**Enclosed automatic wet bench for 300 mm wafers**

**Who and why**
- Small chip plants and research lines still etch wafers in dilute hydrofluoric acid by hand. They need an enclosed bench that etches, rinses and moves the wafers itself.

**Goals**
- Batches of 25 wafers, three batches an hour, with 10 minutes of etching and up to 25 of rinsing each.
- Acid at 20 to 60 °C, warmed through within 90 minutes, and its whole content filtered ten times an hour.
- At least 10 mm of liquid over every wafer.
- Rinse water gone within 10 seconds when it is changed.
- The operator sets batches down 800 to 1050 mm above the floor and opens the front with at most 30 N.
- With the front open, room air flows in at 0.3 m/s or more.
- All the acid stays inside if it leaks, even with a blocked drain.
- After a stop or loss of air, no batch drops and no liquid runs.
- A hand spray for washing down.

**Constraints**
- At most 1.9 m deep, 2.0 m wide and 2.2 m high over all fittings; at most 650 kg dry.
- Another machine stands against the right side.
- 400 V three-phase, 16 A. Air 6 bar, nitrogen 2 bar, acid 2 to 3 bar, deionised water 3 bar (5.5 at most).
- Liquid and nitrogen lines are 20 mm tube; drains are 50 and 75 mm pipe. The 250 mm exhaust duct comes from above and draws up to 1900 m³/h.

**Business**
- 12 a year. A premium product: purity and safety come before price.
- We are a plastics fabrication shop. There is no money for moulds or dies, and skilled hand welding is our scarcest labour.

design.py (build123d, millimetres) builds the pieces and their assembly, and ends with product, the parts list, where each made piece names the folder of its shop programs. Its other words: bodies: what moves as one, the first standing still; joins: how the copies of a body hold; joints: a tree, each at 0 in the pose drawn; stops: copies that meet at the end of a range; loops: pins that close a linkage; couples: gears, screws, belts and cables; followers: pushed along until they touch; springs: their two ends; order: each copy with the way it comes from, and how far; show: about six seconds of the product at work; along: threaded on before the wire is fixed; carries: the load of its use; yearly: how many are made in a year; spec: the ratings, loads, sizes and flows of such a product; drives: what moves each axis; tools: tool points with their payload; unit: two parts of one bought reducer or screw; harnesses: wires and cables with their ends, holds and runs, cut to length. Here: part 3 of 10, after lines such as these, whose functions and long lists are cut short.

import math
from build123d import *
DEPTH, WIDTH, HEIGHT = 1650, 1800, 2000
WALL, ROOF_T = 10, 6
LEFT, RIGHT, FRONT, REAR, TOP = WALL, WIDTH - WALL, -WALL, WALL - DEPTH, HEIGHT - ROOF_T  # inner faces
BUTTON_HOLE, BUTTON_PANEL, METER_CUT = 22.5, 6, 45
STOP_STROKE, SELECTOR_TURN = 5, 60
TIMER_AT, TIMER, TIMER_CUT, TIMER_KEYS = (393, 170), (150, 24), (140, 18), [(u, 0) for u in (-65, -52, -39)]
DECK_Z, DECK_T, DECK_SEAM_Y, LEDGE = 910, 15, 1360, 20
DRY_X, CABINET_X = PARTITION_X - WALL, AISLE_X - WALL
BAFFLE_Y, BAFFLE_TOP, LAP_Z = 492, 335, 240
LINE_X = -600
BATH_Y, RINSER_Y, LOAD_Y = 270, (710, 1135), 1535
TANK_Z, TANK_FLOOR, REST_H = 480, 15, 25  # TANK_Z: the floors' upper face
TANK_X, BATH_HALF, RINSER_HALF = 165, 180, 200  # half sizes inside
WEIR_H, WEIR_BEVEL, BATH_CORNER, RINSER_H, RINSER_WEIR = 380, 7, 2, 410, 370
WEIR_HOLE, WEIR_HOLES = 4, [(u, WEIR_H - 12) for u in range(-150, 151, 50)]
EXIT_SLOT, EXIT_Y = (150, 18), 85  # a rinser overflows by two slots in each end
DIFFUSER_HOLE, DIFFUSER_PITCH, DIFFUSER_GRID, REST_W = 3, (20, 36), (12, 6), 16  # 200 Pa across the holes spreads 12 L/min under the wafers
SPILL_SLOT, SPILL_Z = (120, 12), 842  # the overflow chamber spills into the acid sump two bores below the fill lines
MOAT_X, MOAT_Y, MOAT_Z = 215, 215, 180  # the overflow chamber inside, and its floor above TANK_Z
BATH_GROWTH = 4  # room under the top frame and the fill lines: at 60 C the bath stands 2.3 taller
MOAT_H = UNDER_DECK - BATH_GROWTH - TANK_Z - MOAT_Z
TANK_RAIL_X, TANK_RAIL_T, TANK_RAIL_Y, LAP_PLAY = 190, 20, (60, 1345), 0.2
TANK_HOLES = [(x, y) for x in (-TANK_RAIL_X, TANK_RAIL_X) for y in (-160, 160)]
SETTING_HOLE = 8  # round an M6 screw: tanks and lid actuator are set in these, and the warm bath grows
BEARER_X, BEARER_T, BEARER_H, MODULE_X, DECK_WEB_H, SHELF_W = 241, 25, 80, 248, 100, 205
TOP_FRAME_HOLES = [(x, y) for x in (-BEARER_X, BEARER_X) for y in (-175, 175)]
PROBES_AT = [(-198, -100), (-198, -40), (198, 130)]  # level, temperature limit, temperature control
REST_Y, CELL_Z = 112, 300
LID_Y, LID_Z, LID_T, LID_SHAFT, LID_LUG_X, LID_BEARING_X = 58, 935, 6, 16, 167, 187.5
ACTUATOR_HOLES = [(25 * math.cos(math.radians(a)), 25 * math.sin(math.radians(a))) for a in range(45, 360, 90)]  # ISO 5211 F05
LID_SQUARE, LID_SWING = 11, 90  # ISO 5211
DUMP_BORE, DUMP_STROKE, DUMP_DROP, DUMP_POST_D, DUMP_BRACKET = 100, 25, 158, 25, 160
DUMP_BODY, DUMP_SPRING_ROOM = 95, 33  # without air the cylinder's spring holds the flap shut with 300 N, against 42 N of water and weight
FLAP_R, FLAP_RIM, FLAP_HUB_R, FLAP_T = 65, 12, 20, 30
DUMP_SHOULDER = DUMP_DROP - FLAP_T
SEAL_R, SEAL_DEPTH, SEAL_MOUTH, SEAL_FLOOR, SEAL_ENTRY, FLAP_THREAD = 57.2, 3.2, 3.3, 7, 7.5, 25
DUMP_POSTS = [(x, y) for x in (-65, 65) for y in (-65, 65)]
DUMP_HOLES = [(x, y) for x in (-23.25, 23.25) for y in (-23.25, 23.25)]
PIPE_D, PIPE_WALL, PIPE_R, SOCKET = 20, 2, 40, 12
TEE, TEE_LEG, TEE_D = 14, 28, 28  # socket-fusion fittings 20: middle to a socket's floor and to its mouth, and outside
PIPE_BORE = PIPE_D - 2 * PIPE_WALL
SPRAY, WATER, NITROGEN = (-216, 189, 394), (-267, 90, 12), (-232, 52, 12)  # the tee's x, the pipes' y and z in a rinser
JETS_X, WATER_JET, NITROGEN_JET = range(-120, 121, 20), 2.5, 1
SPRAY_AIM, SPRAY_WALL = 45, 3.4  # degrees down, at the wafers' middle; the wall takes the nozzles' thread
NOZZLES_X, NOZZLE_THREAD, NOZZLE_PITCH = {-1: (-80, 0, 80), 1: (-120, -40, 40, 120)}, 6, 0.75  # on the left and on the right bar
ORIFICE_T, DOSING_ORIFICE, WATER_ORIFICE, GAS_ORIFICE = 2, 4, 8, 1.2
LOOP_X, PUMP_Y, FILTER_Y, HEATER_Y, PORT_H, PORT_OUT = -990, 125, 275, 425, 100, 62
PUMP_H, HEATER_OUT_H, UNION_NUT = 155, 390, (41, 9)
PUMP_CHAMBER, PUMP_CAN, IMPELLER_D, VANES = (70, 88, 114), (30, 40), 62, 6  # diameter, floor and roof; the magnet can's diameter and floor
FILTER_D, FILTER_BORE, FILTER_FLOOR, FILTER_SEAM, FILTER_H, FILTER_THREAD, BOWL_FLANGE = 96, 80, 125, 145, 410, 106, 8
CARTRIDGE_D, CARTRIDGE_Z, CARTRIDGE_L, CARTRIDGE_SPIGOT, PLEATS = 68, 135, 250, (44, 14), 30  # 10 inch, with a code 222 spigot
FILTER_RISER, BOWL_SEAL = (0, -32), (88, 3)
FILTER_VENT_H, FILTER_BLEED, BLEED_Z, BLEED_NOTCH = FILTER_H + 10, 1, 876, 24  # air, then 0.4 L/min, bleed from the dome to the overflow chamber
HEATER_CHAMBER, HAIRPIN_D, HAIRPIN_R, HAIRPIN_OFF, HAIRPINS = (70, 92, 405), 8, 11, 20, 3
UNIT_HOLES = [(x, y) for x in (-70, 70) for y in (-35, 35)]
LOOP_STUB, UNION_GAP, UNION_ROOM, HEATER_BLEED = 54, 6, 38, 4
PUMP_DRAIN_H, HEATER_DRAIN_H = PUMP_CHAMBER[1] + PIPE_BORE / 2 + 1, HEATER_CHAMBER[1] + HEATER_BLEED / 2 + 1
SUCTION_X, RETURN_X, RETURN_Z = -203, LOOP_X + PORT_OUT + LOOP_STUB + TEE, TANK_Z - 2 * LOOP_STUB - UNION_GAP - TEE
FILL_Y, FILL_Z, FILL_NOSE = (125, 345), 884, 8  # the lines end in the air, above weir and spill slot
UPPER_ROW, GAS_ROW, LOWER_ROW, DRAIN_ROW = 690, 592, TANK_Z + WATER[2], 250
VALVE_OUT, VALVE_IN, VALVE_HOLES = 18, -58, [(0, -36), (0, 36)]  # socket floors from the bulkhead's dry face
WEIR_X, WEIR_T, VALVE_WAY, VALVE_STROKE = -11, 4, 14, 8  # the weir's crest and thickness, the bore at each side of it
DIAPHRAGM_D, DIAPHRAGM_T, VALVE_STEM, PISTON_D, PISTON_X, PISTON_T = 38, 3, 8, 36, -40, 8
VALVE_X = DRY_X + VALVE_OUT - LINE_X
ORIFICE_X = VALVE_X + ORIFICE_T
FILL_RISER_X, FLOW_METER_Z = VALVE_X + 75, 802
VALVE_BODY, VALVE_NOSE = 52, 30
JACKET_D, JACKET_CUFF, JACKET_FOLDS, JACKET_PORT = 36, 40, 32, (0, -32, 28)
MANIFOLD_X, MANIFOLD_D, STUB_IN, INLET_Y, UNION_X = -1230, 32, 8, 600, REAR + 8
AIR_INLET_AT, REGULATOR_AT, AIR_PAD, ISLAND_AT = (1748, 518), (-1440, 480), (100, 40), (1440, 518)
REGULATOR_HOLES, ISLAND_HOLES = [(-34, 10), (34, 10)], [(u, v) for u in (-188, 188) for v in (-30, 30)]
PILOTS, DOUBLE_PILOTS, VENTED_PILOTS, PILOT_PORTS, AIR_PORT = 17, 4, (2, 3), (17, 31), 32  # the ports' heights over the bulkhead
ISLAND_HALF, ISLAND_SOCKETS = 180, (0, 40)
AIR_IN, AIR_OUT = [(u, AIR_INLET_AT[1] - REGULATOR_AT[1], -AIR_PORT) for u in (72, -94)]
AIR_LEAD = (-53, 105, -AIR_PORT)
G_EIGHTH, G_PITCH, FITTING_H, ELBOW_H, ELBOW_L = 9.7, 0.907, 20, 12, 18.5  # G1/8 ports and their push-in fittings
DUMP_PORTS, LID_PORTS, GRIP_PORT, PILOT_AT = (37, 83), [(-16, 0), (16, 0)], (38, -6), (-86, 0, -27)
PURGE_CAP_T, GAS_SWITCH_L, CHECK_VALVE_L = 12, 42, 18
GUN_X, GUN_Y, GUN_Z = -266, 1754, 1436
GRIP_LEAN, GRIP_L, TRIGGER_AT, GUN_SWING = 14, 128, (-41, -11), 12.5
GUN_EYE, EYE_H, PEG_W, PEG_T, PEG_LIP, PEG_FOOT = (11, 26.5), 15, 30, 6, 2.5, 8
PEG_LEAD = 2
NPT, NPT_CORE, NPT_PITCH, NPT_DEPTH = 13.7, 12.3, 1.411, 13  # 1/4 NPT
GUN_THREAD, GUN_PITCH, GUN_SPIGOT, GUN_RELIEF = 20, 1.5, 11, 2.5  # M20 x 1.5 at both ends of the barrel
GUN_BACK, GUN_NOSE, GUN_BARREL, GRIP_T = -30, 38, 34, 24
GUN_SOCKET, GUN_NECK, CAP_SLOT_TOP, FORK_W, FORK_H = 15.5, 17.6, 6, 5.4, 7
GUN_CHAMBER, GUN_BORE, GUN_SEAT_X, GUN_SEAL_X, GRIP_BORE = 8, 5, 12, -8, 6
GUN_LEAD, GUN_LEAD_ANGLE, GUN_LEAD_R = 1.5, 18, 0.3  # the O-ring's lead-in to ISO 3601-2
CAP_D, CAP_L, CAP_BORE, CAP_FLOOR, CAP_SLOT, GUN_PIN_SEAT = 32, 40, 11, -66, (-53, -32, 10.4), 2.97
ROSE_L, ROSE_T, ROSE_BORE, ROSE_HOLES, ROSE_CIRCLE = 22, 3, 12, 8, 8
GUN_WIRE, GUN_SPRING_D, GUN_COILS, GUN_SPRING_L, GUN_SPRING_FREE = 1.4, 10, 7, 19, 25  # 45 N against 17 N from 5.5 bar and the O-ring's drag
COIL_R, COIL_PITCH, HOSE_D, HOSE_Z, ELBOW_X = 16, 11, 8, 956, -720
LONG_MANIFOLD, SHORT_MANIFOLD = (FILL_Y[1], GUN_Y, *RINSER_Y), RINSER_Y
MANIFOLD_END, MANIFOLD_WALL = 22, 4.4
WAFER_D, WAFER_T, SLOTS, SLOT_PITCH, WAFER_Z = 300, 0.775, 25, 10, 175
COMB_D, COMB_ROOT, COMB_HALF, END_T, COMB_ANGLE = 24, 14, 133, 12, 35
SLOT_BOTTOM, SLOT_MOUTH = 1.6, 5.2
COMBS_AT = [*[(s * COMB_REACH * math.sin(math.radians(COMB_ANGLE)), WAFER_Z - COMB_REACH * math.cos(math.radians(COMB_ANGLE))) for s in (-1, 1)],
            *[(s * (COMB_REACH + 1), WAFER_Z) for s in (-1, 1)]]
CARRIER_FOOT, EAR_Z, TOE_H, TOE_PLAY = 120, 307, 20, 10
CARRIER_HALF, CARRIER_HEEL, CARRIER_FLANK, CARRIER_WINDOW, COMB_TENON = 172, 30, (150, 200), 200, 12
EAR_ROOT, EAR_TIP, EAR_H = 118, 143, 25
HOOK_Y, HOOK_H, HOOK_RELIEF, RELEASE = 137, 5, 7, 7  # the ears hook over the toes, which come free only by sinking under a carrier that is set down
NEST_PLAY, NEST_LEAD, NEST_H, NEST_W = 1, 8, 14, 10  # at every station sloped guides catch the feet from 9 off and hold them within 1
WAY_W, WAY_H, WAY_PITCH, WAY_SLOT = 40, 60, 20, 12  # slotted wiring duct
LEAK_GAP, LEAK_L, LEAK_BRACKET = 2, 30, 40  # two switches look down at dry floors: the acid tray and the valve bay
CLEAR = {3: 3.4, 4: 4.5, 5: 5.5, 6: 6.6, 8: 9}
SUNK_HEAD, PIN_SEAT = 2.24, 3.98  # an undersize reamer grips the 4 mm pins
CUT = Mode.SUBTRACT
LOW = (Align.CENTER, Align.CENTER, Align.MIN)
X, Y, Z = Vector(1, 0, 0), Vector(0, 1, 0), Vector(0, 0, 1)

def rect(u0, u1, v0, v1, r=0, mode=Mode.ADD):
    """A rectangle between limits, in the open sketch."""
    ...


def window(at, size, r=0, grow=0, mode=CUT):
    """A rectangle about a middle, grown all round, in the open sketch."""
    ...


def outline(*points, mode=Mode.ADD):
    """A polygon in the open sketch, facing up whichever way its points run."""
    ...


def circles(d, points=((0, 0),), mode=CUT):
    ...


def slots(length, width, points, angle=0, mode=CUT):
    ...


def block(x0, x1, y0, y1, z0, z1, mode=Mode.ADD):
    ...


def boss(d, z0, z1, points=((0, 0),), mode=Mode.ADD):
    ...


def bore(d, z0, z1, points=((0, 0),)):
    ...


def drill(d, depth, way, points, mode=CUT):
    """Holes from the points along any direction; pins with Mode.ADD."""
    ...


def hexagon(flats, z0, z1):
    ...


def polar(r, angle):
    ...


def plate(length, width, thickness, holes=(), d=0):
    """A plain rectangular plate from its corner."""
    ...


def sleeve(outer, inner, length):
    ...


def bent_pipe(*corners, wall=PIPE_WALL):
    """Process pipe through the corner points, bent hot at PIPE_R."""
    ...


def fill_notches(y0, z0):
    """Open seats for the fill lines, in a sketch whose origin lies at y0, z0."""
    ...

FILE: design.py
def make_twin_button_bezel():
    with BuildPart() as p:
        with BuildSketch():
            SlotOverall(58, 29.5, rotation=90)
        extrude(amount=10)
        with BuildSketch(Plane.XY.offset(4)):
            SlotOverall(52, 23, rotation=90)
            Rectangle(30, 14, mode=CUT)
        extrude(amount=6, mode=CUT)
        boss(22, 0, -16)
    return p.part


def twin_key():
    with BuildPart() as p:
        with BuildSketch(Plane.XY.offset(4)):
            SlotOverall(51.6, 22.6, rotation=90)
            rect(-15, 15, 7.2, 30, mode=Mode.INTERSECT)
        extrude(amount=7.5)
    return p.part


def make_selector_knob():
    with BuildPart() as p:
        with BuildSketch(Plane.XY.offset(14)):
            SlotOverall(27, 9, rotation=90)
        extrude(amount=13, taper=4)
        fillet(p.edges().group_by(Axis.Z)[-1], 1.5)
        boss(28, 10.5, 14)
        boss(22.3, 3, 10.5)
    return p.part


def make_process_timer():
    with BuildPart() as p:
        with BuildSketch():
            RectangleRounded(*TIMER, 5)
        extrude(amount=5)
        fillet(p.edges().group_by(Axis.Z)[-1], 1)
        with BuildSketch(Plane.XY.offset(5)):
            rect(-28, 69, -8, 8, 2)
            for at in TIMER_KEYS:
                window(at, (12, 19), 2, mode=Mode.ADD)
        extrude(amount=-1, mode=CUT)
        with BuildSketch():
            Rectangle(*TIMER_CUT)
        extrude(amount=-55)
    return p.part


def make_timer_key():
    with BuildPart() as p:
        with BuildSketch(Plane.XY.offset(4)):
            RectangleRounded(11.8, 18.8, 1.9)
        extrude(amount=2)
    return p.part


def panel_clip(size):
    with BuildPart() as p:
        with BuildSketch(Plane.XY.offset(-WALL)):
            window((0, 0), size, grow=3, mode=Mode.ADD)
            window((0, 0), size)
        extrude(amount=-10)
    return p.part


def make_timer_clip():
    return panel_clip(TIMER_CUT)


def make_stop_legend_plate():
    with BuildPart() as p:
        with BuildSketch():
            rect(-24, 24, -58, 22, 12)
            circles(BUTTON_HOLE)
        extrude(amount=1)
    return p.part


def make_stop_shroud():
    with BuildPart() as p:
        with BuildSketch(Plane.XZ):
            outline((BUTTON_HOLE / 2, 1), (31, 1), (31, 6), (28, 52), (25.5, 52), (27, 3), (BUTTON_HOLE / 2, 3))
        revolve()
    return p.part


def make_emergency_stop_body():
    with BuildPart() as p:
        boss(29.5, 3, 20)
        boss(22, 3, -16)
        bore(18.2, 10, 20)
    return p.part


def make_emergency_stop_head():
    with BuildPart() as p:
        boss(40, 34, 50)
        fillet(p.edges().sort_by(Axis.Z)[-1], 7)
        boss(18, 10 + STOP_STROKE, 34)
    return p.part


def panel_meter():
    with BuildPart() as p:
        with BuildSketch():
            RectangleRounded(56, 56, 6)  # splash cover over the 48 x 48 front
        extrude(amount=12)
        fillet(p.edges().group_by(Axis.Z)[-1], 3)
        block(-19, 19, -3, 19, 11, 12, CUT)
        bore(6, 11, 12, [(u, -14) for u in (-15, -5, 5, 15)])
        with BuildSketch():
            window((0, 0), (METER_CUT, METER_CUT), grow=-0.2, mode=Mode.ADD)
        extrude(amount=-68)
    return p.part


def make_meter_clip():
    return panel_clip((METER_CUT - 0.4, METER_CUT - 0.4))


# ---- Spray gun. The valve's axis is x, and the grip's bore meets it at the origin.

GRIP_WAY = (-Z).rotate(Axis.Y, -GRIP_LEAN)


def make_gun_body():
    mouth, r, flare = GUN_BACK + GUN_SOCKET, GUN_CHAMBER / 2, GUN_LEAD * math.tan(math.radians(GUN_LEAD_ANGLE))
    with BuildPart() as p:
        with BuildSketch(Plane.XZ):
            with Locations(Rot(0, 0, GRIP_LEAN)):
                outline((-24, 0), (-28, -22), (-15, -GRIP_L), (13, -GRIP_L), (22, -112), (22, -46), (38, -39), (38, -29), (22, -22), (22, 0))
        extrude(amount=GRIP_T / 2, both=True)
        fillet(p.edges().filter_by(Axis.Y), 4)
        fillet([edge for side in p.faces().filter_by(Axis.Y) for edge in side.edges()], 3)
        drill(GUN_BARREL, GUN_NOSE - GUN_BACK, X, [(GUN_BACK, 0, 0)], Mode.ADD)
        with BuildSketch(Plane.XZ):  # hanger
            rect(GUN_EYE[0] - 26.5, GUN_EYE[0] + 26.5, 8, GUN_EYE[1] + EYE_H / 2 + 4, 7)
            slots(PEG_W + EYE_H + 1, EYE_H, [GUN_EYE])
        extrude(amount=4, both=True)
        for x, way in ((GUN_BACK, X), (GUN_NOSE, -X)):
            drill(GUN_THREAD, GUN_SPIGOT + 2, way, [(x, 0, 0)])
            drill(GUN_THREAD - GUN_PITCH, GUN_SOCKET, way, [(x, 0, 0)])
        with BuildSketch() as chamber:  # valve chamber with the O-ring's lead-in; its floor is the seat
            lead_in = [(mouth, r + flare), (mouth + GUN_LEAD, r)]
            outline((GUN_BACK, 0), (GUN_BACK, GUN_CHAMBER), (mouth, GUN_CHAMBER), *lead_in, (GUN_SEAT_X, r), (GUN_SEAT_X, 0))
            fillet([chamber.vertices().sort_by_distance(corner)[0] for corner in lead_in], GUN_LEAD_R)
        revolve(axis=Axis.X, mode=CUT)
        drill(GUN_BORE, GUN_NOSE - GUN_BACK, X, [(GUN_BACK, 0, 0)])
        drill(GRIP_BORE, GRIP_L, GRIP_WAY, [(0, 0, 0)])
        drill(NPT, NPT_DEPTH, -GRIP_WAY, [GRIP_WAY * GRIP_L])  # 1/4 NPT inlet
        drill(NPT_CORE, NPT_DEPTH + 3, -GRIP_WAY, [GRIP_WAY * GRIP_L])
    return p.part


def gun_spigot(x, way):
    """Outline of the threaded end of cap and rose, from the shoulder at x: relief, thread and chamfer."""
    r = GUN_THREAD / 2
    return [(x + way * along, across) for along, across in ((0, GUN_NECK / 2), (GUN_RELIEF, GUN_NECK / 2), (GUN_RELIEF, r), (GUN_SPIGOT - 1, r), (GUN_SPIGOT, r - 1))]


def make_gun_cap():
    slot_from, slot_to, slot_w = CAP_SLOT
    with BuildPart() as p:
        with BuildSketch() as section:
            outline((GUN_BACK - CAP_L, 0), (GUN_BACK - CAP_L, CAP_D / 2), (GUN_BACK, CAP_D / 2), *gun_spigot(GUN_BACK, 1),
                    (GUN_BACK + GUN_SPIGOT, CAP_BORE / 2), (CAP_FLOOR, CAP_BORE / 2), (CAP_FLOOR, 0))
            fillet(section.vertices().sort_by_distance((GUN_BACK - CAP_L, CAP_D / 2))[0], 6)
        revolve(axis=Axis.X)
        with BuildSketch(Plane.XY.offset(CAP_SLOT_TOP)):  # the lever's pocket
            rect(slot_from, slot_to, -slot_w / 2, slot_w / 2, 2.2)
        extrude(amount=-CAP_D, mode=CUT)
        drill(GUN_PIN_SEAT, CAP_D, Y, [(TRIGGER_AT[0], -CAP_D / 2, TRIGGER_AT[1])])
    return p.part


def make_gun_rose():
    with BuildPart() as p:
        with BuildSketch():
            outline((ROSE_L, 0), (ROSE_L, 11), (12, CAP_D / 2), (0, CAP_D / 2), *gun_spigot(0, -1),
                    (-GUN_SPIGOT, ROSE_BORE / 2), (ROSE_L - ROSE_T, ROSE_BORE / 2), (ROSE_L - ROSE_T, 0))
        revolve(axis=Axis.X)
        drill(1, ROSE_T, -X, [(ROSE_L, *polar(ROSE_CIRCLE / 2, 360 * k / ROSE_HOLES)) for k in range(ROSE_HOLES)])
    return p.part


def make_gun_poppet():
    guide = GUN_CHAMBER / 2 - 0.05
    with BuildPart() as p:
        with BuildSketch():
            outline((GUN_SEAT_X, 0), (GUN_SEAT_X, 3.2), (GUN_SEAT_X - 4, 3.2), (GUN_SEAT_X - 4, 2.5), (-4, 2.5), (-4, guide), (-16, guide), (-16, 2.5),
                    (-44, 2.5), (-44, 5), (-47, 5), (-47, 3.3), (-56, 3.3), (-56, 0))
            rect(GUN_SEAL_X - 1.2, GUN_SEAL_X + 1.2, 2.4, 6, mode=CUT)  # groove for O-ring 4.5 x 1.8, squeezed 11%
        revolve(axis=Axis.X)
    return p.part


def make_gun_spring():
    return sleeve(GUN_SPRING_D, GUN_SPRING_D - 2 * GUN_WIRE, GUN_SPRING_L)


def make_gun_lever():  # about its pin
    heel = CAP_SLOT[1] - TRIGGER_AT[0] - 1.3  # it stops in the corners of the cap's pocket
    lug = [(16.2, -29), (15.4, -24)]  # lands on the grip, so that a hard squeeze doesn't reach fork and poppet
    with BuildPart() as p:
        with BuildSketch(Plane.XZ) as section:
            outline((-3, 14), (-3, -8), (-2, -35), (-7, -60), (-1, -62), (6, -33), *lug, (5, -21), (4, -1), (heel, 2), (heel, 4.5), (3, 7), (2, 14))
            fillet([section.vertices().sort_by_distance(corner)[0] for corner in ((-7, -60), (-1, -62), (6, -33), (5, -21), (4, -1), (3, 7))], 2.2)
            circles(3.2)
        extrude(amount=5, both=True)
        block(-10, 10, -FORK_W / 2, FORK_W / 2, 14 - FORK_H, 14, CUT)
    return p.part


def make_gun_pin():  # the grooves' raised edges bite into the cap
    with BuildPart() as p:
        boss(3, 0, 20)
        bore(0.4, 0, 5, [polar(1.5, a) for a in (0, 120, 240)])
    return p.part


def make_gun_peg():  # a flat tongue with a lip, so that the gun hangs level
    lip = RIGHT - GUN_Y + 5
    tip = lip + PEG_T
    with BuildPart() as p:
        with BuildSketch(Plane.YZ):
            outline((6, 0), (6, PEG_FOOT), (0, PEG_FOOT), (0, lip), (PEG_LIP, lip), (PEG_LIP, tip - PEG_LEAD), (PEG_LIP - PEG_LEAD, tip),
                    (PEG_LEAD - PEG_T, tip), (-PEG_T, tip - PEG_LEAD), (-PEG_T, PEG_FOOT), (-14, PEG_FOOT), (-14, 0))
        extrude(amount=PEG_W / 2, both=True)
    return p.part

def make_coiled_hose():  # from the gun's inlet to the deck elbow
    inlet, outlet = GRIP_WAY * GRIP_L, Vector(ELBOW_X + 18 - GUN_X, 0, HOSE_Z - GUN_Z)
    with BuildLine() as core:
        FilletPolyline((42, 0, -246), (98, 0, outlet.Z), (outlet.X + 90, 0, outlet.Z), radius=75)
    way = core.wire()
    count = 2 * int(way.length / COIL_PITCH)
    stations = []  # place and heading at each half turn
    for k in range(count + 1):
        along, flank = way % (k / count), (-1) ** k
        stations.append((way @ (k / count) + Y * COIL_R * flank, (Y.cross(along) * flank * math.tau * COIL_R + along * COIL_PITCH).normalized()))
    lead_in = (way @ 0 + (way % 0).cross(Y) * COIL_R - (way % 0) * 14, GRIP_WAY)
    with BuildPart() as p:
        with BuildLine():
            run = Line(inlet, inlet + GRIP_WAY * 60)
            for end, heading in (lead_in, *stations, (outlet + X * 30, -X)):  # two tangent arcs lead to each station
                start, before = run @ 1, run % 1
                chord, spread = end - start, 2 * (1 - before.dot(heading))
                reach = chord.dot(before + heading)
                arm = chord.dot(chord) / (reach + math.sqrt(reach ** 2 + spread * chord.dot(chord)))
                run = TangentArc(start, (start + end + (before - heading) * arm) / 2, tangent=before)
                run = TangentArc(run @ 1, end, tangent=run % 1)
            Line(run @ 1, outlet)
        with BuildSketch(Plane(origin=inlet, z_dir=GRIP_WAY)):
            Circle(HOSE_D / 2)
            RegularPolygon(HOSE_D / 2 - 0.5, 4, mode=CUT)
        sweep(clean=False)
    return p.part


def make_hose_nipple():
    with BuildPart() as p:
        with BuildSketch():
            RegularPolygon(7.5, 6, major_radius=False)
        extrude(amount=10)
        boss(NPT, 0, -10)
        bore(HOSE_D, 0, 10)
        bore(HOSE_D - 2, 0, -10)
    return p.part


def make_deck_elbow():
    high = HOSE_Z - DECK_Z
    with BuildPart() as p:
        block(-18, 18, -18, 18, 0, high + 16)
        fillet(p.edges().filter_by(Axis.Z), 5)
        boss(30, 0, -50)
        bore(PIPE_D, -50, SOCKET - 50)
        bore(10, -50, high + 5)
        drill(NPT, 12, -X, [(18, 0, high)])
        drill(8, 18, -X, [(18, 0, high)])
    return p.part


# ---- Etch bath. A tank's origin is the middle of its floor's upper face.

def tank_floor(half, d, outlets, notches=()):
    with BuildPart() as p:
        with BuildSketch():
            RectangleRounded(2 * TANK_RAIL_X + 24, 2 * (half + WALL), 5)
            circles(SETTING_HOLE, TANK_HOLES)
            circles(d, outlets)
            if notches:
                circles(UNION_ROOM, notches)
        extrude(amount=-TANK_FLOOR)
    return p.part


def make_bath_floor():  # notched, to lift past the suction pipe's union
    return tank_floor(BATH_HALF, PIPE_D, [(0, 0)], [(SUCTION_X, PUMP_Y - BATH_Y)])


def weir_wall(half):
    """The rim is bevelled outward; the holes below it keep all four sides flowing when the bath is out of level."""
    with BuildPart() as p:
        with BuildSketch():
            rect(-half, half, 0, WEIR_H)
            circles(WEIR_HOLE, WEIR_HOLES)
        extrude(amount=WALL)
        chamfer(p.edges().filter_by(Axis.X).group_by(Axis.Y)[-1].sort_by(Axis.Z)[-1], WEIR_BEVEL)
    return p.part


def make_bath_side():
    return weir_wall(TANK_X)


def make_bath_end():  # its corners are bevelled to pass through the overflow floor
    half = BATH_HALF + WALL
    with BuildPart() as p:
        add(weir_wall(half))
        with BuildSketch(Plane.XZ):
            for s in (-1, 1):
                outline((s * (half - BATH_CORNER), WALL), (s * half, WALL), (s * half, WALL - BATH_CORNER))
        extrude(amount=-WEIR_H, mode=CUT)
    return p.part


def make_overflow_floor():
    with BuildPart() as p:
        with BuildSketch():
            Rectangle(2 * (MOAT_X + WALL), 2 * (MOAT_Y + WALL))
            window((0, 0), (2 * TANK_X, 2 * BATH_HALF), 3.3, WALL)
            circles(PIPE_D, [(SUCTION_X, PUMP_Y - BATH_Y)])
        extrude(amount=-WALL)
    return p.part


def make_overflow_side():
    return plate(2 * MOAT_X, MOAT_H, WALL)


def make_overflow_front():
    with BuildPart() as p:
        with BuildSketch():
            rect(0, 2 * (MOAT_Y + WALL), 0, MOAT_H)
            slots(*SPILL_SLOT, [(MOAT_Y + WALL, SPILL_Z + SPILL_SLOT[1] / 2 - TANK_Z - MOAT_Z)])
        extrude(amount=WALL)
    return p.part


def make_overflow_rear():
    y0, z0 = BATH_Y - MOAT_Y - WALL, TANK_Z + MOAT_Z
    with BuildPart() as p:
        with BuildSketch():
            rect(0, 2 * (MOAT_Y + WALL), 0, MOAT_H)
            fill_notches(y0, z0 + BATH_GROWTH)
            circles(G_EIGHTH, [(FILTER_Y - y0, BLEED_Z - z0)])
        extrude(amount=WALL)
    return p.part


def make_bath_top_frame():
    with BuildPart() as p:
        with BuildSketch():
            rect(-MODULE_X, MODULE_X, LEFT + 1 - BATH_Y, MOAT_Y + WALL + 1)
            window((0, 0), (2 * TANK_X, 2 * BATH_HALF), 10)
            circles(CLEAR[5], TOP_FRAME_HOLES)
            circles(16, PROBES_AT)
        extrude(amount=DECK_T)
    return p.part


def make_diffuser_bar():
    return plate(2 * TANK_X - 30, REST_W, REST_H - WALL)


def make_diffuser():  # welded to all four walls, so that the whole flow rises through the holes
    with BuildPart() as p:
        with BuildSketch():
            Rectangle(2 * TANK_X, 2 * BATH_HALF)
            with GridLocations(*DIFFUSER_PITCH, *DIFFUSER_GRID):
                Circle(DIFFUSER_HOLE / 2, mode=CUT)
        extrude(amount=WALL)
    return p.part


def guide_strip(rest=0):
    """A bevelled strip beside a carrier's feet, which stand on y = 0; with a rest it also carries them."""
    foot = CARRIER_FOOT + NEST_PLAY
    with BuildPart() as p:
        with BuildSketch():
            outline((foot, 0), (foot + NEST_W, 0), (foot + NEST_W, NEST_H), (foot + NEST_LEAD, NEST_H))
            if rest:
                rect(REST_Y - REST_W / 2, foot + NEST_W, -rest, 0)
        extrude(amount=COMB_HALF + END_T, both=True)
    return p.part


def make_bath_guide():
    return guide_strip()


def probe(d, length):
    with BuildPart() as p:
        with BuildSketch():
            RegularPolygon(11, 6, major_radius=False)
        extrude(amount=12)
        boss(14, 12, 32)
        boss(16, 0, -DECK_T)
        boss(d, 0, -length)
    return p.part


def make_level_sensor():
    return probe(12, 215)


def make_temperature_probe():
    return probe(6, 235)


def make_bath_lid():
    with BuildPart() as p:
        with BuildSketch():
            rect(-TANK_X - 12, TANK_X + 12, 2, BATH_Y + BATH_HALF + 12 - LID_Y, 8)
        extrude(amount=LID_T)
    return p.part


def make_lid_lug():  # about the lid's shaft
    foot = DECK_Z + LID_T - LID_Z
    with BuildPart() as p:
        with BuildSketch():
            Circle(15)
            outline(polar(15, -120), (2, foot), (90, foot), (90, foot + 6), polar(15, 70))
            circles(LID_SHAFT + 0.1)
        extrude(amount=10, both=True)
        drill(4, 34, -Y, [(0, 15, 0)])
    return p.part


def make_pin_plug():  # welded over the steel pin
    return sleeve(4, 0, 4)


def make_lid_bearing():
    with BuildPart() as p:
        with BuildSketch():
            Circle(18)
            rect(-18, 18, DECK_Z - LID_Z, 0)
            circles(LID_SHAFT + 0.3)
        extrude(amount=10, both=True)
    return p.part


def make_lid_shaft():  # along z from the bath's middle
    end = DRY_X - LINE_X
    with BuildPart() as p:
        boss(LID_SHAFT, end, LID_BEARING_X + 12)
        block(-LID_SQUARE / 2, LID_SQUARE / 2, -LID_SQUARE / 2, LID_SQUARE / 2, end, end - LID_SQUARE - 1)
        drill(PIN_SEAT, LID_SHAFT, -Y, [(0, LID_SHAFT / 2, s * LID_LUG_X) for s in (-1, 1)])
    return p.part


def make_lid_actuator():
    with BuildPart() as p:
        block(-32.5, 32.5, -40, 40, 0, -72)
        chamfer(p.edges().filter_by(Axis.Z), 8)
        bore(24.2, 0, -64)
        bore(6, 0, -12, ACTUATOR_HOLES)
        bore(G_EIGHTH, -65, -72, LID_PORTS)
    return p.part


def make_lid_actuator_shaft():
    with BuildPart() as p:
        boss(24, 0, -63.9)
        block(-LID_SQUARE / 2, LID_SQUARE / 2, -LID_SQUARE / 2, LID_SQUARE / 2, 0, -14, CUT)
    return p.part


# ---- Dump rinsers

def make_rinser_floor():
    return tank_floor(RINSER_HALF, DUMP_BORE, [(0, 0)])


def make_rinser_side():
    return plate(2 * TANK_X, RINSER_H, WALL)


def rinser_end(pipe_depth):
    with BuildPart() as p:
        with BuildSketch():
            rect(-RINSER_HALF - WALL, RINSER_HALF + WALL, 0, RINSER_H)
            slots(*EXIT_SLOT, [(u, RINSER_WEIR + EXIT_SLOT[1] / 2) for u in (-EXIT_Y, EXIT_Y)])
        extrude(amount=WALL)
        bore(PIPE_D, 0, pipe_depth, [(s * y, z) for _, y, z in (SPRAY, WATER, NITROGEN) for s in (-1, 1)])
    return p.part


def make_rinser_front():  # blind sockets close the pipes' ends
    with BuildPart() as p:
        add(rinser_end(WALL / 2))
        bore(16, 0, WALL, [(0, CELL_Z)])
    return p.part


def make_resistivity_cell():
    return probe(12, 20)


def make_rinser_rear():
    return rinser_end(WALL)


def make_carrier_rest():
    return guide_strip(REST_H)


def make_rinser_end_guide():  # a bar with sloped ends between the carrier's feet
    foot = COMB_HALF - NEST_PLAY
    with BuildPart() as p:
        with BuildSketch(Plane.XZ):
            outline((-foot, 0), (foot, 0), (foot - NEST_LEAD, NEST_H), (NEST_LEAD - foot, NEST_H))
        extrude(amount=WALL / 2, both=True)
    return p.part


def tank_pipe(place, hand=1, wall=PIPE_WALL):
    """From its tee along y, then along the tank."""
    tee_x, y, _ = place
    return bent_pipe((tee_x, hand * TEE, 0), (tee_x, hand * y, 0), (TANK_X + WALL / 2, hand * y, 0), wall=wall)


def feed_pipe(pipe, place, d):
    """With a row of jets on each side."""
    with BuildPart() as p:
        add(pipe)
        drill(d, PIPE_D + 2, Y, [(x, place[1] - PIPE_D / 2 - 1, 0) for x in JETS_X])
    return p.part


def nozzle_seats(hand):
    aim = (-Y * hand).rotate(Axis.X, SPRAY_AIM * hand)
    return [Plane(origin=Vector(x, hand * SPRAY[1], 0) + aim * PIPE_D / 2, x_dir=X, z_dir=aim) for x in NOZZLES_X[hand]]


def spray_bar(hand):
    with BuildPart() as p:
        add(tank_pipe(SPRAY, hand, SPRAY_WALL))
        for seat in nozzle_seats(hand):
            drill(NOZZLE_THREAD, PIPE_D / 2, -seat.z_dir, [seat.origin])
    return p.part


def make_left_spray_bar():  # its nozzles lie between those of the right one; each cone is 240 wide where it meets the wafers
    return spray_bar(-1)


def make_right_spray_bar():
    return spray_bar(1)


def make_spray_nozzle():
    with BuildPart() as p:
        add(hexagon(8, 0, 4))
        boss(NOZZLE_THREAD, -4, 6)
        bore(3, -4, 3)
        bore(1.6, 3, 6)
    return p.part


def make_water_pipe():
    return feed_pipe(tank_pipe(WATER), WATER, WATER_JET)


def make_nitrogen_pipe():
    x, y, _ = NITROGEN
    return feed_pipe(bent_pipe((x + TEE, y, 0), (TANK_X + WALL / 2, y, 0)), NITROGEN, NITROGEN_JET)


def make_pipe_tee():  # the run lies along y, the branch along z
    with BuildPart() as p:
        drill(TEE_D, 2 * TEE_LEG, Y, [(0, -TEE_LEG, 0)], Mode.ADD)
        boss(TEE_D - 1, 0, TEE_LEG)
        drill(PIPE_BORE, 2 * TEE, Y, [(0, -TEE, 0)])
        bore(PIPE_BORE - 1, 0, TEE)
        for way in (Y, -Y, Z):
            drill(PIPE_D, TEE_LEG, way, [way * TEE])
    return p.part


def make_pipe_elbow():  # its spigot goes along -y into the tee, and its socket opens along x
    reach = NITROGEN[1] - TEE
    with BuildPart() as p:
        drill(TEE_D, TEE + TEE_LEG, X, [(-TEE, 0, 0)], Mode.ADD)
        fillet(p.edges().sort_by(Axis.X)[0], 3)
        drill(PIPE_D, reach, -Y, [(0, 0, 0)], Mode.ADD)
        drill(PIPE_BORE - 1, reach, -Y, [(0, 0, 0)])
        drill(PIPE_BORE, TEE_LEG, X, [(-PIPE_BORE / 2, 0, 0)])
        drill(PIPE_D, TEE_LEG, X, [(TEE, 0, 0)])
    return p.part


def make_dump_flap():
    with BuildPart() as p:
        with BuildSketch(Plane.XZ):
            outline((0, 0), (FLAP_R, 0), (FLAP_R, -FLAP_RIM), (FLAP_HUB_R, -FLAP_T), (0, -FLAP_T))
            outline((SEAL_R - SEAL_FLOOR / 2, -SEAL_DEPTH), (SEAL_R + SEAL_FLOOR / 2, -SEAL_DEPTH),
                    (SEAL_R + SEAL_MOUTH / 2, 0), (SEAL_R - SEAL_MOUTH / 2, 0), mode=CUT)  # dovetail groove for O-ring 110 x 4
        revolve()
        bore(SEAL_ENTRY, 0, -SEAL_DEPTH, [(0, SEAL_R)])  # the cutter's entry
        bore(10, -FLAP_T, FLAP_THREAD - FLAP_T)
    return p.part


def make_dump_post():
    with BuildPart() as p:
        boss(DUMP_POST_D, 0, DUMP_DROP)
        bore(8, 0, 24)
    return p.part


def make_dump_bracket():
    with BuildPart() as p:
        with BuildSketch():
            RectangleRounded(DUMP_BRACKET, DUMP_BRACKET, 15)
            circles(CLEAR[8], DUMP_POSTS + DUMP_HOLES)
        extrude(amount=-DECK_T)
    return p.part


def make_dump_cylinder():
    with BuildPart() as p:
        Box(65.5, 65.5, DUMP_BODY, align=LOW)
        fillet(p.edges().filter_by(Axis.Z), 6)
        bore(16.2, DUMP_SPRING_ROOM, DUMP_BODY)
        bore(8, 0, 18, DUMP_HOLES)
        drill(G_EIGHTH, 8, X, [(-32.75, 0, z) for z in DUMP_PORTS])
    return p.part


def make_dump_cylinder_rod():
    with BuildPart() as p:
        boss(16, DUMP_SPRING_ROOM + DUMP_STROKE, DUMP_SHOULDER)
        boss(10, DUMP_SHOULDER, DUMP_SHOULDER + 20)
    return p.part


# ---- Recirculation loop and supply lines

def loop_unit_foot():
    block(-82, 82, -48, 48, 0, 8)
    bore(CLEAR[6], 0, 8, UNIT_HOLES)


def union_nut(mouth, way):
    """The pipe is fused to the union's tail; with the nut undone, the unit comes out sideways."""
    add(Plane(origin=mouth, z_dir=way).location * hexagon(UNION_NUT[0], -UNION_NUT[1], 0))


def make_pump():
    with BuildPart() as p:
        loop_unit_foot()
        boss(96, 8, 80)
        boss(104, 80, 125)
        boss(34, 125, PUMP_H)
        drill(34, PORT_OUT, Y, [(0, 0, PORT_H)], Mode.ADD)
        union_nut((0, 0, PUMP_H), Z)
        union_nut((0, PORT_OUT, PORT_H), Y)
        union_nut((PORT_OUT, 0, PUMP_DRAIN_H), X)
        for d, mode in ((34, Mode.ADD), (PIPE_BORE, CUT)):  # the casing's drain is the lowest point ahead of the membrane
            drill(d, PORT_OUT, X, [(0, 0, PUMP_DRAIN_H)], mode)
        bore(*PUMP_CHAMBER)
        bore(PUMP_CAN[0] + 0.2, PUMP_CAN[1], PORT_H)
        bore(PIPE_BORE, PORT_H, PUMP_H)
        drill(PIPE_BORE, PORT_OUT, Y, [(0, 0, PORT_H)])
    return p.part


def make_pump_impeller():  # its sheathed magnet runs in the can
    disc = PUMP_CHAMBER[1] + 4
    with BuildPart() as p:
        boss(PUMP_CAN[0], PUMP_CAN[1], disc)
        boss(IMPELLER_D, disc - 3, disc)
        with BuildSketch(Plane.XY.offset(disc)):
            with PolarLocations(20, VANES):
                Rectangle(24, 2.5, rotation=40)
        extrude(amount=PUMP_CHAMBER[2] - disc - 0.5)
    return p.part


def make_filter_housing():  # the acid rises beside the cartridge, passes its pleats and leaves by its core
    with BuildPart() as p:
        loop_unit_foot()
        boss(FILTER_D, 8, FILTER_SEAM)
        boss(FILTER_THREAD, FILTER_FLOOR, FILTER_SEAM)
        drill(34, 2 * PORT_OUT, Y, [(0, -PORT_OUT, PORT_H)], Mode.ADD)
        for s in (-1, 1):
            union_nut((0, s * PORT_OUT, PORT_H), Y * s)
        bore(FILTER_BORE, 0, PORT_H - 20)
        bore(FILTER_BORE, FILTER_FLOOR, FILTER_SEAM)
        bore(CARTRIDGE_SPIGOT[0], FILTER_FLOOR - CARTRIDGE_SPIGOT[1], FILTER_FLOOR)
        bore(PIPE_BORE - 2, PORT_H, FILTER_FLOOR, [FILTER_RISER, (0, 0)])
        drill(PIPE_BORE, PORT_OUT, -Y, [(0, FILTER_RISER[1] + 8, PORT_H)])
        drill(PIPE_BORE, PORT_OUT + 8, Y, [(0, -8, PORT_H)])
        with BuildSketch(Plane.XZ):
            rect(BOWL_SEAL[0] / 2 - 0.5, BOWL_SEAL[0] / 2 + 3.5, FILTER_SEAM - 0.8 * BOWL_SEAL[1], FILTER_SEAM)
        revolve(mode=CUT)
    return p.part


def make_filter_bowl():  # the cartridge locks in it by a quarter turn, and the two come off together with 40 of lift
    top = CARTRIDGE_Z + CARTRIDGE_L
    with BuildPart() as p:
        boss(FILTER_D, FILTER_SEAM, FILTER_H)
        fillet(p.edges().sort_by(Axis.Z)[-1], 24)
        boss(FILTER_THREAD - 3, FILTER_SEAM, FILTER_SEAM + BOWL_FLANGE)
        bore(FILTER_BORE, FILTER_SEAM, top + 5)
        boss(10, top, top + 5, [polar(CARTRIDGE_D / 3, a) for a in (0, 120, 240)])  # hold the cartridge in its socket
        for s in (-1, 1):
            block(s * (CARTRIDGE_D / 2 + 1), s * (FILTER_BORE / 2 + 1), -10, 10, top - 16, top - 10.5)
        add(hexagon(17, FILTER_H, FILTER_VENT_H))
        bore(G_EIGHTH, FILTER_VENT_H - 7, FILTER_VENT_H)
        bore(FILTER_BLEED, FILTER_H, FILTER_VENT_H)
        bore(4, top, FILTER_H)
    return p.part


def make_filter_ring():  # draws the bowl onto its O-ring
    top = FILTER_SEAM + 2 * BOWL_FLANGE
    with BuildPart() as p:
        boss(FILTER_THREAD + 14, FILTER_FLOOR, top)
        bore(FILTER_THREAD, FILTER_FLOOR, FILTER_SEAM + BOWL_FLANGE)
        bore(FILTER_D + 0.6, FILTER_FLOOR, top)
        bore(12, FILTER_FLOOR, top, [polar(FILTER_THREAD / 2 + 10.5, a) for a in range(15, 360, 30)])  # flutes for the hand
    return p.part


def make_filter_cartridge():
    top = CARTRIDGE_Z + CARTRIDGE_L
    with BuildPart() as p:
        with BuildSketch(Plane.XY.offset(CARTRIDGE_Z)):
            outline(*[polar((CARTRIDGE_D / 2 - 1, 20)[k % 2], 180 * k / PLEATS) for k in range(2 * PLEATS)])
        extrude(amount=CARTRIDGE_L)
        for z in (CARTRIDGE_Z, top - 10):
            boss(CARTRIDGE_D, z, z + 10)
        boss(CARTRIDGE_SPIGOT[0], FILTER_FLOOR - CARTRIDGE_SPIGOT[1], CARTRIDGE_Z)
        block(1.5 - FILTER_BORE / 2, FILTER_BORE / 2 - 1.5, -6, 6, top - 10, top - 2)  # bayonet lugs
        bore(32, PORT_H, top - 10)
    return p.part


def make_inline_heater():
    with BuildPart() as p:
        loop_unit_foot()
        boss(90, 8, 420)
        boss(100, 420, 470)
        union_nut((0, -PORT_OUT, PORT_H), -Y)
        union_nut((PORT_OUT, 0, HEATER_OUT_H), X)
        union_nut((PORT_OUT, 0, HEATER_DRAIN_H), X)
        drill(34, PORT_OUT, X, [(0, 0, HEATER_DRAIN_H)], Mode.ADD)
        for d, mode in ((34, Mode.ADD), (16, CUT)):
            drill(d, PORT_OUT, -Y, [(0, 0, PORT_H)], mode)
            drill(d, PORT_OUT, X, [(0, 0, HEATER_OUT_H)], mode)
        bore(*HEATER_CHAMBER)
        drill(HEATER_BLEED, PORT_OUT, X, [(0, 0, HEATER_DRAIN_H)])  # empties it into the return pipe with the bath; at work it passes 7% of the flow
    return p.part


def make_heater_element():  # PFA-sheathed hairpins hang from the head plate
    d, floor, roof = HEATER_CHAMBER
    with BuildPart(mode=Mode.PRIVATE) as hairpin:
        with Locations(Plane.YZ):
            Torus(HAIRPIN_R, HAIRPIN_D / 2)
        split(bisect_by=Plane.XY, keep=Keep.BOTTOM)
        boss(HAIRPIN_D, 0, roof - floor - 45, [(0, -HAIRPIN_R), (0, HAIRPIN_R)])
    with BuildPart() as p:
        boss(d, roof - 6, roof)
        with Locations((0, 0, floor + 40)):
            with PolarLocations(HAIRPIN_OFF, HAIRPINS):
                add(hairpin.part)
    return p.part


def make_loop_stub():
    return sleeve(PIPE_D, PIPE_BORE, LOOP_STUB)


def make_tank_union():  # the bath is welded and leak-tested on the bench, and lifts out of these
    half = UNION_GAP / 2 + SOCKET
    with BuildPart() as p:
        boss(26, -half, half)
        for s in (-1, 1):
            add(hexagon(30, s * UNION_GAP / 2, s * half))
            bore(PIPE_D, s * UNION_GAP / 2, s * half)
        bore(PIPE_BORE, -half, half)
    return p.part


def make_suction_pipe():
    top, x, inlet = MOAT_Z - LOOP_STUB - UNION_GAP, LOOP_X - LINE_X, BAFFLE_TOP + PUMP_H - TANK_Z
    return bent_pipe((SUCTION_X, 0, top), (SUCTION_X, 0, (top + inlet) / 2), (x, 0, (top + inlet) / 2), (x, 0, inlet))


def make_link_pipe():
    return sleeve(PIPE_D, PIPE_BORE, FILTER_Y - PUMP_Y - 2 * PORT_OUT)


def make_heater_pipe():
    x = RETURN_X - LOOP_X
    return bent_pipe((PORT_OUT, 0, HEATER_OUT_H), (x, 0, HEATER_OUT_H), (x, 0, HEATER_DRAIN_H + TEE))


def make_return_pipe():
    x, y, high, low = RETURN_X - LINE_X, HEATER_Y - BATH_Y, BAFFLE_TOP + HEATER_DRAIN_H - TEE - TANK_Z, RETURN_Z - TANK_Z
    return bent_pipe((x, y, high), (x, y, low), (x, 0, low), (-TEE, 0, low))


def make_loop_drain_line():  # empties overflow chamber, pump and filter bowl
    x, high, low = RETURN_X - LINE_X, BAFFLE_TOP + PUMP_DRAIN_H - TANK_Z, DRAIN_ROW - TANK_Z
    return bent_pipe((LOOP_X + PORT_OUT - LINE_X, 0, high), (x, 0, high), (x, 0, low), (VALVE_X, 0, low))


def valve_line(x, z, row, to=VALVE_X):
    """From a place in a station's frame straight up or down to a row of valves, then back into the valve."""
    return bent_pipe((x, 0, z), (x, 0, row - TANK_Z), (to, 0, row - TANK_Z))


def make_bath_drain_line():
    return valve_line(0, RETURN_Z - TEE - TANK_Z, DRAIN_ROW)


def make_spray_line():
    return valve_line(SPRAY[0], SPRAY[2] - TEE, UPPER_ROW)


def make_nitrogen_line():
    return valve_line(NITROGEN[0], NITROGEN[2] + TEE, GAS_ROW, ORIFICE_X)


def make_gun_line():
    return valve_line(ELBOW_X - LINE_X, DECK_Z - 50 + SOCKET - TANK_Z, UPPER_ROW)


def make_water_line():
    return sleeve(PIPE_D, PIPE_BORE, WATER[0] - TEE - ORIFICE_X)


def make_fill_line():
    x, low, high = FILL_RISER_X, UPPER_ROW - TANK_Z, FILL_Z - TANK_Z
    return bent_pipe((ORIFICE_X, 0, low), (x, 0, low), (x, 0, high), (FILL_NOSE - MOAT_X, 0, high))


def make_dosing_orifice():  # an orifice lies in its valve's outlet, under the end of the line
    return sleeve(PIPE_D, DOSING_ORIFICE, ORIFICE_T)


def make_gas_check_valve():
    with BuildPart() as p:
        boss(PIPE_D, 0, ORIFICE_T)
        boss(PIPE_BORE - 0.4, 0, CHECK_VALVE_L)
        bore(GAS_ORIFICE, 0, ORIFICE_T)
        bore(8, ORIFICE_T, CHECK_VALVE_L)
    return p.part


def make_nitrogen_switch():
    with BuildPart() as p:
        boss(G_EIGHTH, -8, 0)
        add(hexagon(19, 0, 10))
        boss(18, 10, GAS_SWITCH_L)
        bore(3, -8, 4)
    return p.part


def make_water_orifice():
    return sleeve(PIPE_D, WATER_ORIFICE, ORIFICE_T)


def make_diaphragm_valve():  # the outlet's nose passes the bulkhead along z
    weir = PILOT_AT[2]
    with BuildPart() as p:
        block(-25, 25, -44, 44, 0, -3)
        block(-25, 25, -25, 25, 0, -VALVE_BODY)
        boss(VALVE_NOSE, VALVE_IN - SOCKET, VALVE_OUT + SOCKET)
        drill(46, 55, -X, [(-25, 0, weir)], Mode.ADD)
        drill(10, 6, X, [PILOT_AT], Mode.ADD)  # push-in pilot port
        for floor, s in ((VALVE_IN, -1), (VALVE_OUT, 1)):
            bore(PIPE_D, floor, floor + s * SOCKET)
            bore(PIPE_BORE, floor, weir + s * (WEIR_T / 2 + 1))
            drill(VALVE_WAY, -WEIR_X, -X, [(0, 0, weir + s * (WEIR_T + VALVE_WAY) / 2)])
        drill(DIAPHRAGM_D + 0.1, DIAPHRAGM_T + VALVE_STROKE, -X, [(WEIR_X, 0, weir)])
        drill(VALVE_STEM + 0.1, WEIR_X - PISTON_X, -X, [(WEIR_X, 0, weir)])
        drill(PISTON_D + 0.1, PISTON_T + VALVE_STROKE + 2, -X, [(PISTON_X + 1, 0, weir)])
        bore(2, weir, weir - 23, [(PISTON_X - PISTON_T - VALVE_STROKE + 0.5, 0)])  # vent of the spring's side
        bore(CLEAR[5], 0, -3, VALVE_HOLES)
    return p.part


def make_valve_diaphragm():  # with its stem and piston, shut on the weir; it flexes from a clamped rim and doesn't slide
    weir = PILOT_AT[2]
    with BuildPart() as p:
        drill(DIAPHRAGM_D, DIAPHRAGM_T, -X, [(WEIR_X, 0, weir)], Mode.ADD)
        drill(VALVE_STEM, WEIR_X - PISTON_X, -X, [(WEIR_X, 0, weir)], Mode.ADD)
        drill(PISTON_D, PISTON_T, -X, [(PISTON_X, 0, weir)], Mode.ADD)
    return p.part


def manifold_ends(outlets):
    return min(INLET_Y, *outlets) - MANIFOLD_END, max(outlets) + MANIFOLD_END


def manifold(outlets):
    start, end = manifold_ends(outlets)
    with BuildPart() as p:
        drill(MANIFOLD_D, end - start, Y, [(0, start, 0)], Mode.ADD)
        drill(MANIFOLD_D - 2 * MANIFOLD_WALL, end - start, Y, [(0, start, 0)])
        drill(PIPE_D, MANIFOLD_D, X, [(0, y, 0) for y in outlets])
        drill(PIPE_D, MANIFOLD_D, -X, [(0, INLET_Y, 0)])
    return p.part


def make_long_manifold():
    return manifold(LONG_MANIFOLD)


def make_short_manifold():
    return manifold(SHORT_MANIFOLD)


def make_manifold_cap():
    return sleeve(MANIFOLD_D, 0, 6)


def make_purge_cap():
    return sleeve(MANIFOLD_D, G_EIGHTH, PURGE_CAP_T)


def make_manifold_stub():
    return sleeve(PIPE_D, PIPE_BORE, DRY_X + VALVE_IN - MANIFOLD_X - STUB_IN)


def make_inlet_pipe():
    return sleeve(PIPE_D, PIPE_BORE, MANIFOLD_X - STUB_IN - UNION_X)


def make_acid_pipe():
    return sleeve(PIPE_D, PIPE_BORE, DRY_X + VALVE_IN - UNION_X)


def make_feed_jacket():  # a second wall round the acid feed and both its joints; a cuff is pushed back to reach a nut
    length = DRY_X - VALVE_BODY - REAR
    pitch = (length - 2 * JACKET_CUFF) / JACKET_FOLDS
    with BuildPart() as p:
        with BuildSketch(Plane.XZ):
            rect(0, JACKET_D / 2, 0, length)
            with Locations((JACKET_D / 2, length / 2)):
                with GridLocations(1, pitch, 1, JACKET_FOLDS):
                    Rectangle(3, pitch / 2, mode=CUT)
        revolve()
        drill(14, -JACKET_PORT[1], Y, [JACKET_PORT], Mode.ADD)
        drill(2.5, -JACKET_PORT[1], Y, [JACKET_PORT])
        bore(VALVE_NOSE, 0, length)
    return p.part


def wall_fitting(flats, thread, inside, outside, tube):
    with BuildPart() as p:
        with BuildSketch():
            RegularPolygon(flats / 2, 6, major_radius=False)
        extrude(amount=8)
        boss(thread, -inside, outside)
        bore(tube, -inside, SOCKET - inside)
        bore(tube, outside, outside - SOCKET)
        bore(0.8 * tube, -inside, outside)
    return p.part


def make_leak_sensor():
    return probe(12, LEAK_L)


def make_flow_sensor():
    with BuildPart() as p:
        with BuildSketch():
            rect(-22, 22, -18, 40, 4)
            circles(PIPE_D)
            rect(-PIPE_D / 2, PIPE_D / 2, -18, 0, mode=CUT)  # it is clamped on from the side
        extrude(amount=70)
    return p.part


def make_wall_union():
    return wall_fitting(41, 30, UNION_X + DEPTH + SOCKET, 28, PIPE_D)


def make_air_inlet():
    return wall_fitting(19, 16, 22, 16, 8)


def make_air_union():
    return wall_fitting(15, 12, 20, 14, 4)


def make_air_pad():
    with BuildPart() as p:
        with BuildSketch():
            window((0, REGULATOR_HOLES[0][1]), AIR_PAD, mode=Mode.ADD)
            circles(5, REGULATOR_HOLES)
        extrude(amount=WALL)
    return p.part


def make_air_service_unit():
    with BuildPart() as p:
        block(-42, 42, 0, 20, 0, -3)
        block(-22, 22, 15, 60, 0, -55)  # filter-regulator, with bowl, knob and gauge
        drill(38, 85, -Y, [(0, 15, -AIR_PORT)], Mode.ADD)
        drill(30, 40, Y, [(0, 60, -AIR_PORT)], Mode.ADD)
        boss(40, -55, -73, [(0, AIR_IN[1])])
        block(22, 62, 18, 58, -8, -55)  # lock-out valve
        drill(14, 10, -X, [AIR_IN], Mode.ADD)  # push-in inlet
        drill(32, 16, Y, [(42, 58, -AIR_PORT)], Mode.ADD)
        block(26, 58, 74, 90, 3 - AIR_PORT, -3 - AIR_PORT)  # the knob's wing takes a padlock
        bore(7, 0, -55, [(50, 82)])
        block(-84, -22, 18, 58, -8, -55)  # dump valve
        block(-76, -30, 58, AIR_LEAD[1], -16, -48)  # coils, spool monitor and pressure switch
        drill(14, 10, X, [AIR_OUT], Mode.ADD)  # push-in outlet
        drill(24, 50, -Y, [(-62, 18, -AIR_PORT)], Mode.ADD)  # silencer
        bore(CLEAR[5], 0, -3, REGULATOR_HOLES)
    return p.part


def pilot_port(k, port):
    """Mouth of an outlet of the k-th pilot valve, under the island."""
    return WAY_PITCH * (k - (PILOTS - 1) / 2), -50, -PILOT_PORTS[port]


def make_pilot_valve_island():
    with BuildPart() as p:
        block(-ISLAND_HALF - 15, ISLAND_HALF + 15, -40, 40, 0, -3)
        block(-ISLAND_HALF, ISLAND_HALF, -45, 45, 0, -42)
        with Locations((0, 0, -55)):
            with GridLocations(WAY_PITCH, 1, PILOTS, 1):
                Box(18, 84, 26)
        drill(10, 5, Y, [pilot_port(k, port) for port, count in enumerate((PILOTS, DOUBLE_PILOTS)) for k in range(count)], Mode.ADD)
        drill(14, 10, X, [(ISLAND_HALF, 0, -AIR_PORT)], Mode.ADD)
        drill(14, 24, -X, [(-ISLAND_HALF, 0, -AIR_PORT)], Mode.ADD)  # silencer
        drill(15, 6, Y, [(u, 45, -24) for u in ISLAND_SOCKETS], Mode.ADD)  # M12 sockets for bus and supply
        boss(9, -68, -77, [(pilot_port(k, 0)[0], v) for k in range(DOUBLE_PILOTS) for v in (-28, 28)])  # throttles set the speeds of table, lid and flaps
        boss(9, -68, -77, [(pilot_port(k, 0)[0], 0) for k in VENTED_PILOTS])  # table and lid start without back pressure, so their supply is throttled too
        bore(CLEAR[5], 0, -3, ISLAND_HOLES)
    return p.part


def make_air_fitting():
    with BuildPart() as p:
        add(hexagon(13, 0, 7))
        boss(G_EIGHTH, -5.5, 0)
        boss(10.5, 7, FITTING_H)
        bore(2.5, -5.5, FITTING_H)
    return p.part

def air_elbow(d, flats, length):
    with BuildPart() as p:
        add(hexagon(flats, 0, 4))
        boss(d, -length, ELBOW_H)
        drill(10.5, ELBOW_L + 6, -X, [(ELBOW_L, 0, ELBOW_H)], Mode.ADD)
        bore(2.5, -length, ELBOW_H + 2)
        drill(2, ELBOW_L, X, [(0, 0, ELBOW_H)])
    return p.part


def make_table_elbow():
    return air_elbow(G_EIGHTH, 13, 5.5)


def make_grip_elbow():
    return air_elbow(5, 8, 4)


def make_purge_valve():
    with BuildPart() as p:
        add(air_elbow(G_EIGHTH, 13, 8))
        boss(7, ELBOW_H + 3, 24)
        boss(11, 24, 32)  # the needle's knob
    return p.part


# ---- Carriers and load table

def make_carrier_end():
    shoulder = EAR_Z - TOE_H - TOE_PLAY
    half = [(CARRIER_FOOT, 0), (CARRIER_FOOT, CARRIER_HEEL), *[(CARRIER_HALF, z) for z in CARRIER_FLANK],
            (EAR_TIP, shoulder), (EAR_ROOT, shoulder), (EAR_ROOT, EAR_Z), (HOOK_Y, EAR_Z), (HOOK_Y, EAR_Z - HOOK_H),
            (EAR_TIP, EAR_Z - HOOK_H), (EAR_TIP, EAR_Z + EAR_H)]
    with BuildPart() as p:
        with BuildSketch() as section:
            outline(*half, *[(-y, z) for y, z in reversed(half)])
            fillet(section.vertices().filter_by(lambda corner: abs(corner.X) < CARRIER_FOOT or not shoulder <= corner.Y <= EAR_Z), 4)
            circles(HOOK_RELIEF, [(s * (HOOK_Y - HOOK_RELIEF / 2), EAR_Z) for s in (-1, 1)])  # the cutter's relief leaves the hook's face upright
            circles(CARRIER_WINDOW, [(0, WAFER_Z)])
            circles(COMB_TENON, COMBS_AT)
        extrude(amount=END_T)
    return p.part


def make_carrier_comb():  # wafer slots 300: bottoms 1.6 wide, flaring
    with BuildPart() as p:
        with BuildSketch(Plane.XZ):
            rect(0, COMB_D / 2, -COMB_HALF, COMB_HALF)
            rect(0, COMB_TENON / 2, -COMB_HALF - END_T, COMB_HALF + END_T)
            with GridLocations(1, SLOT_PITCH, 1, SLOTS):
                outline((COMB_ROOT / 2, -SLOT_BOTTOM / 2), (COMB_D / 2, -SLOT_MOUTH / 2), (COMB_D / 2, SLOT_MOUTH / 2), (COMB_ROOT / 2, SLOT_BOTTOM / 2), mode=CUT)
        revolve()
    return p.part


def make_wafer():
    with BuildPart() as p:
        with BuildSketch():
            Circle(WAFER_D / 2)
            outline((0, WAFER_D / 2 - 1), (2, WAFER_D / 2 + 1), (-2, WAFER_D / 2 + 1), mode=CUT)
        extrude(amount=WAFER_T / 2, both=True)
    return p.part
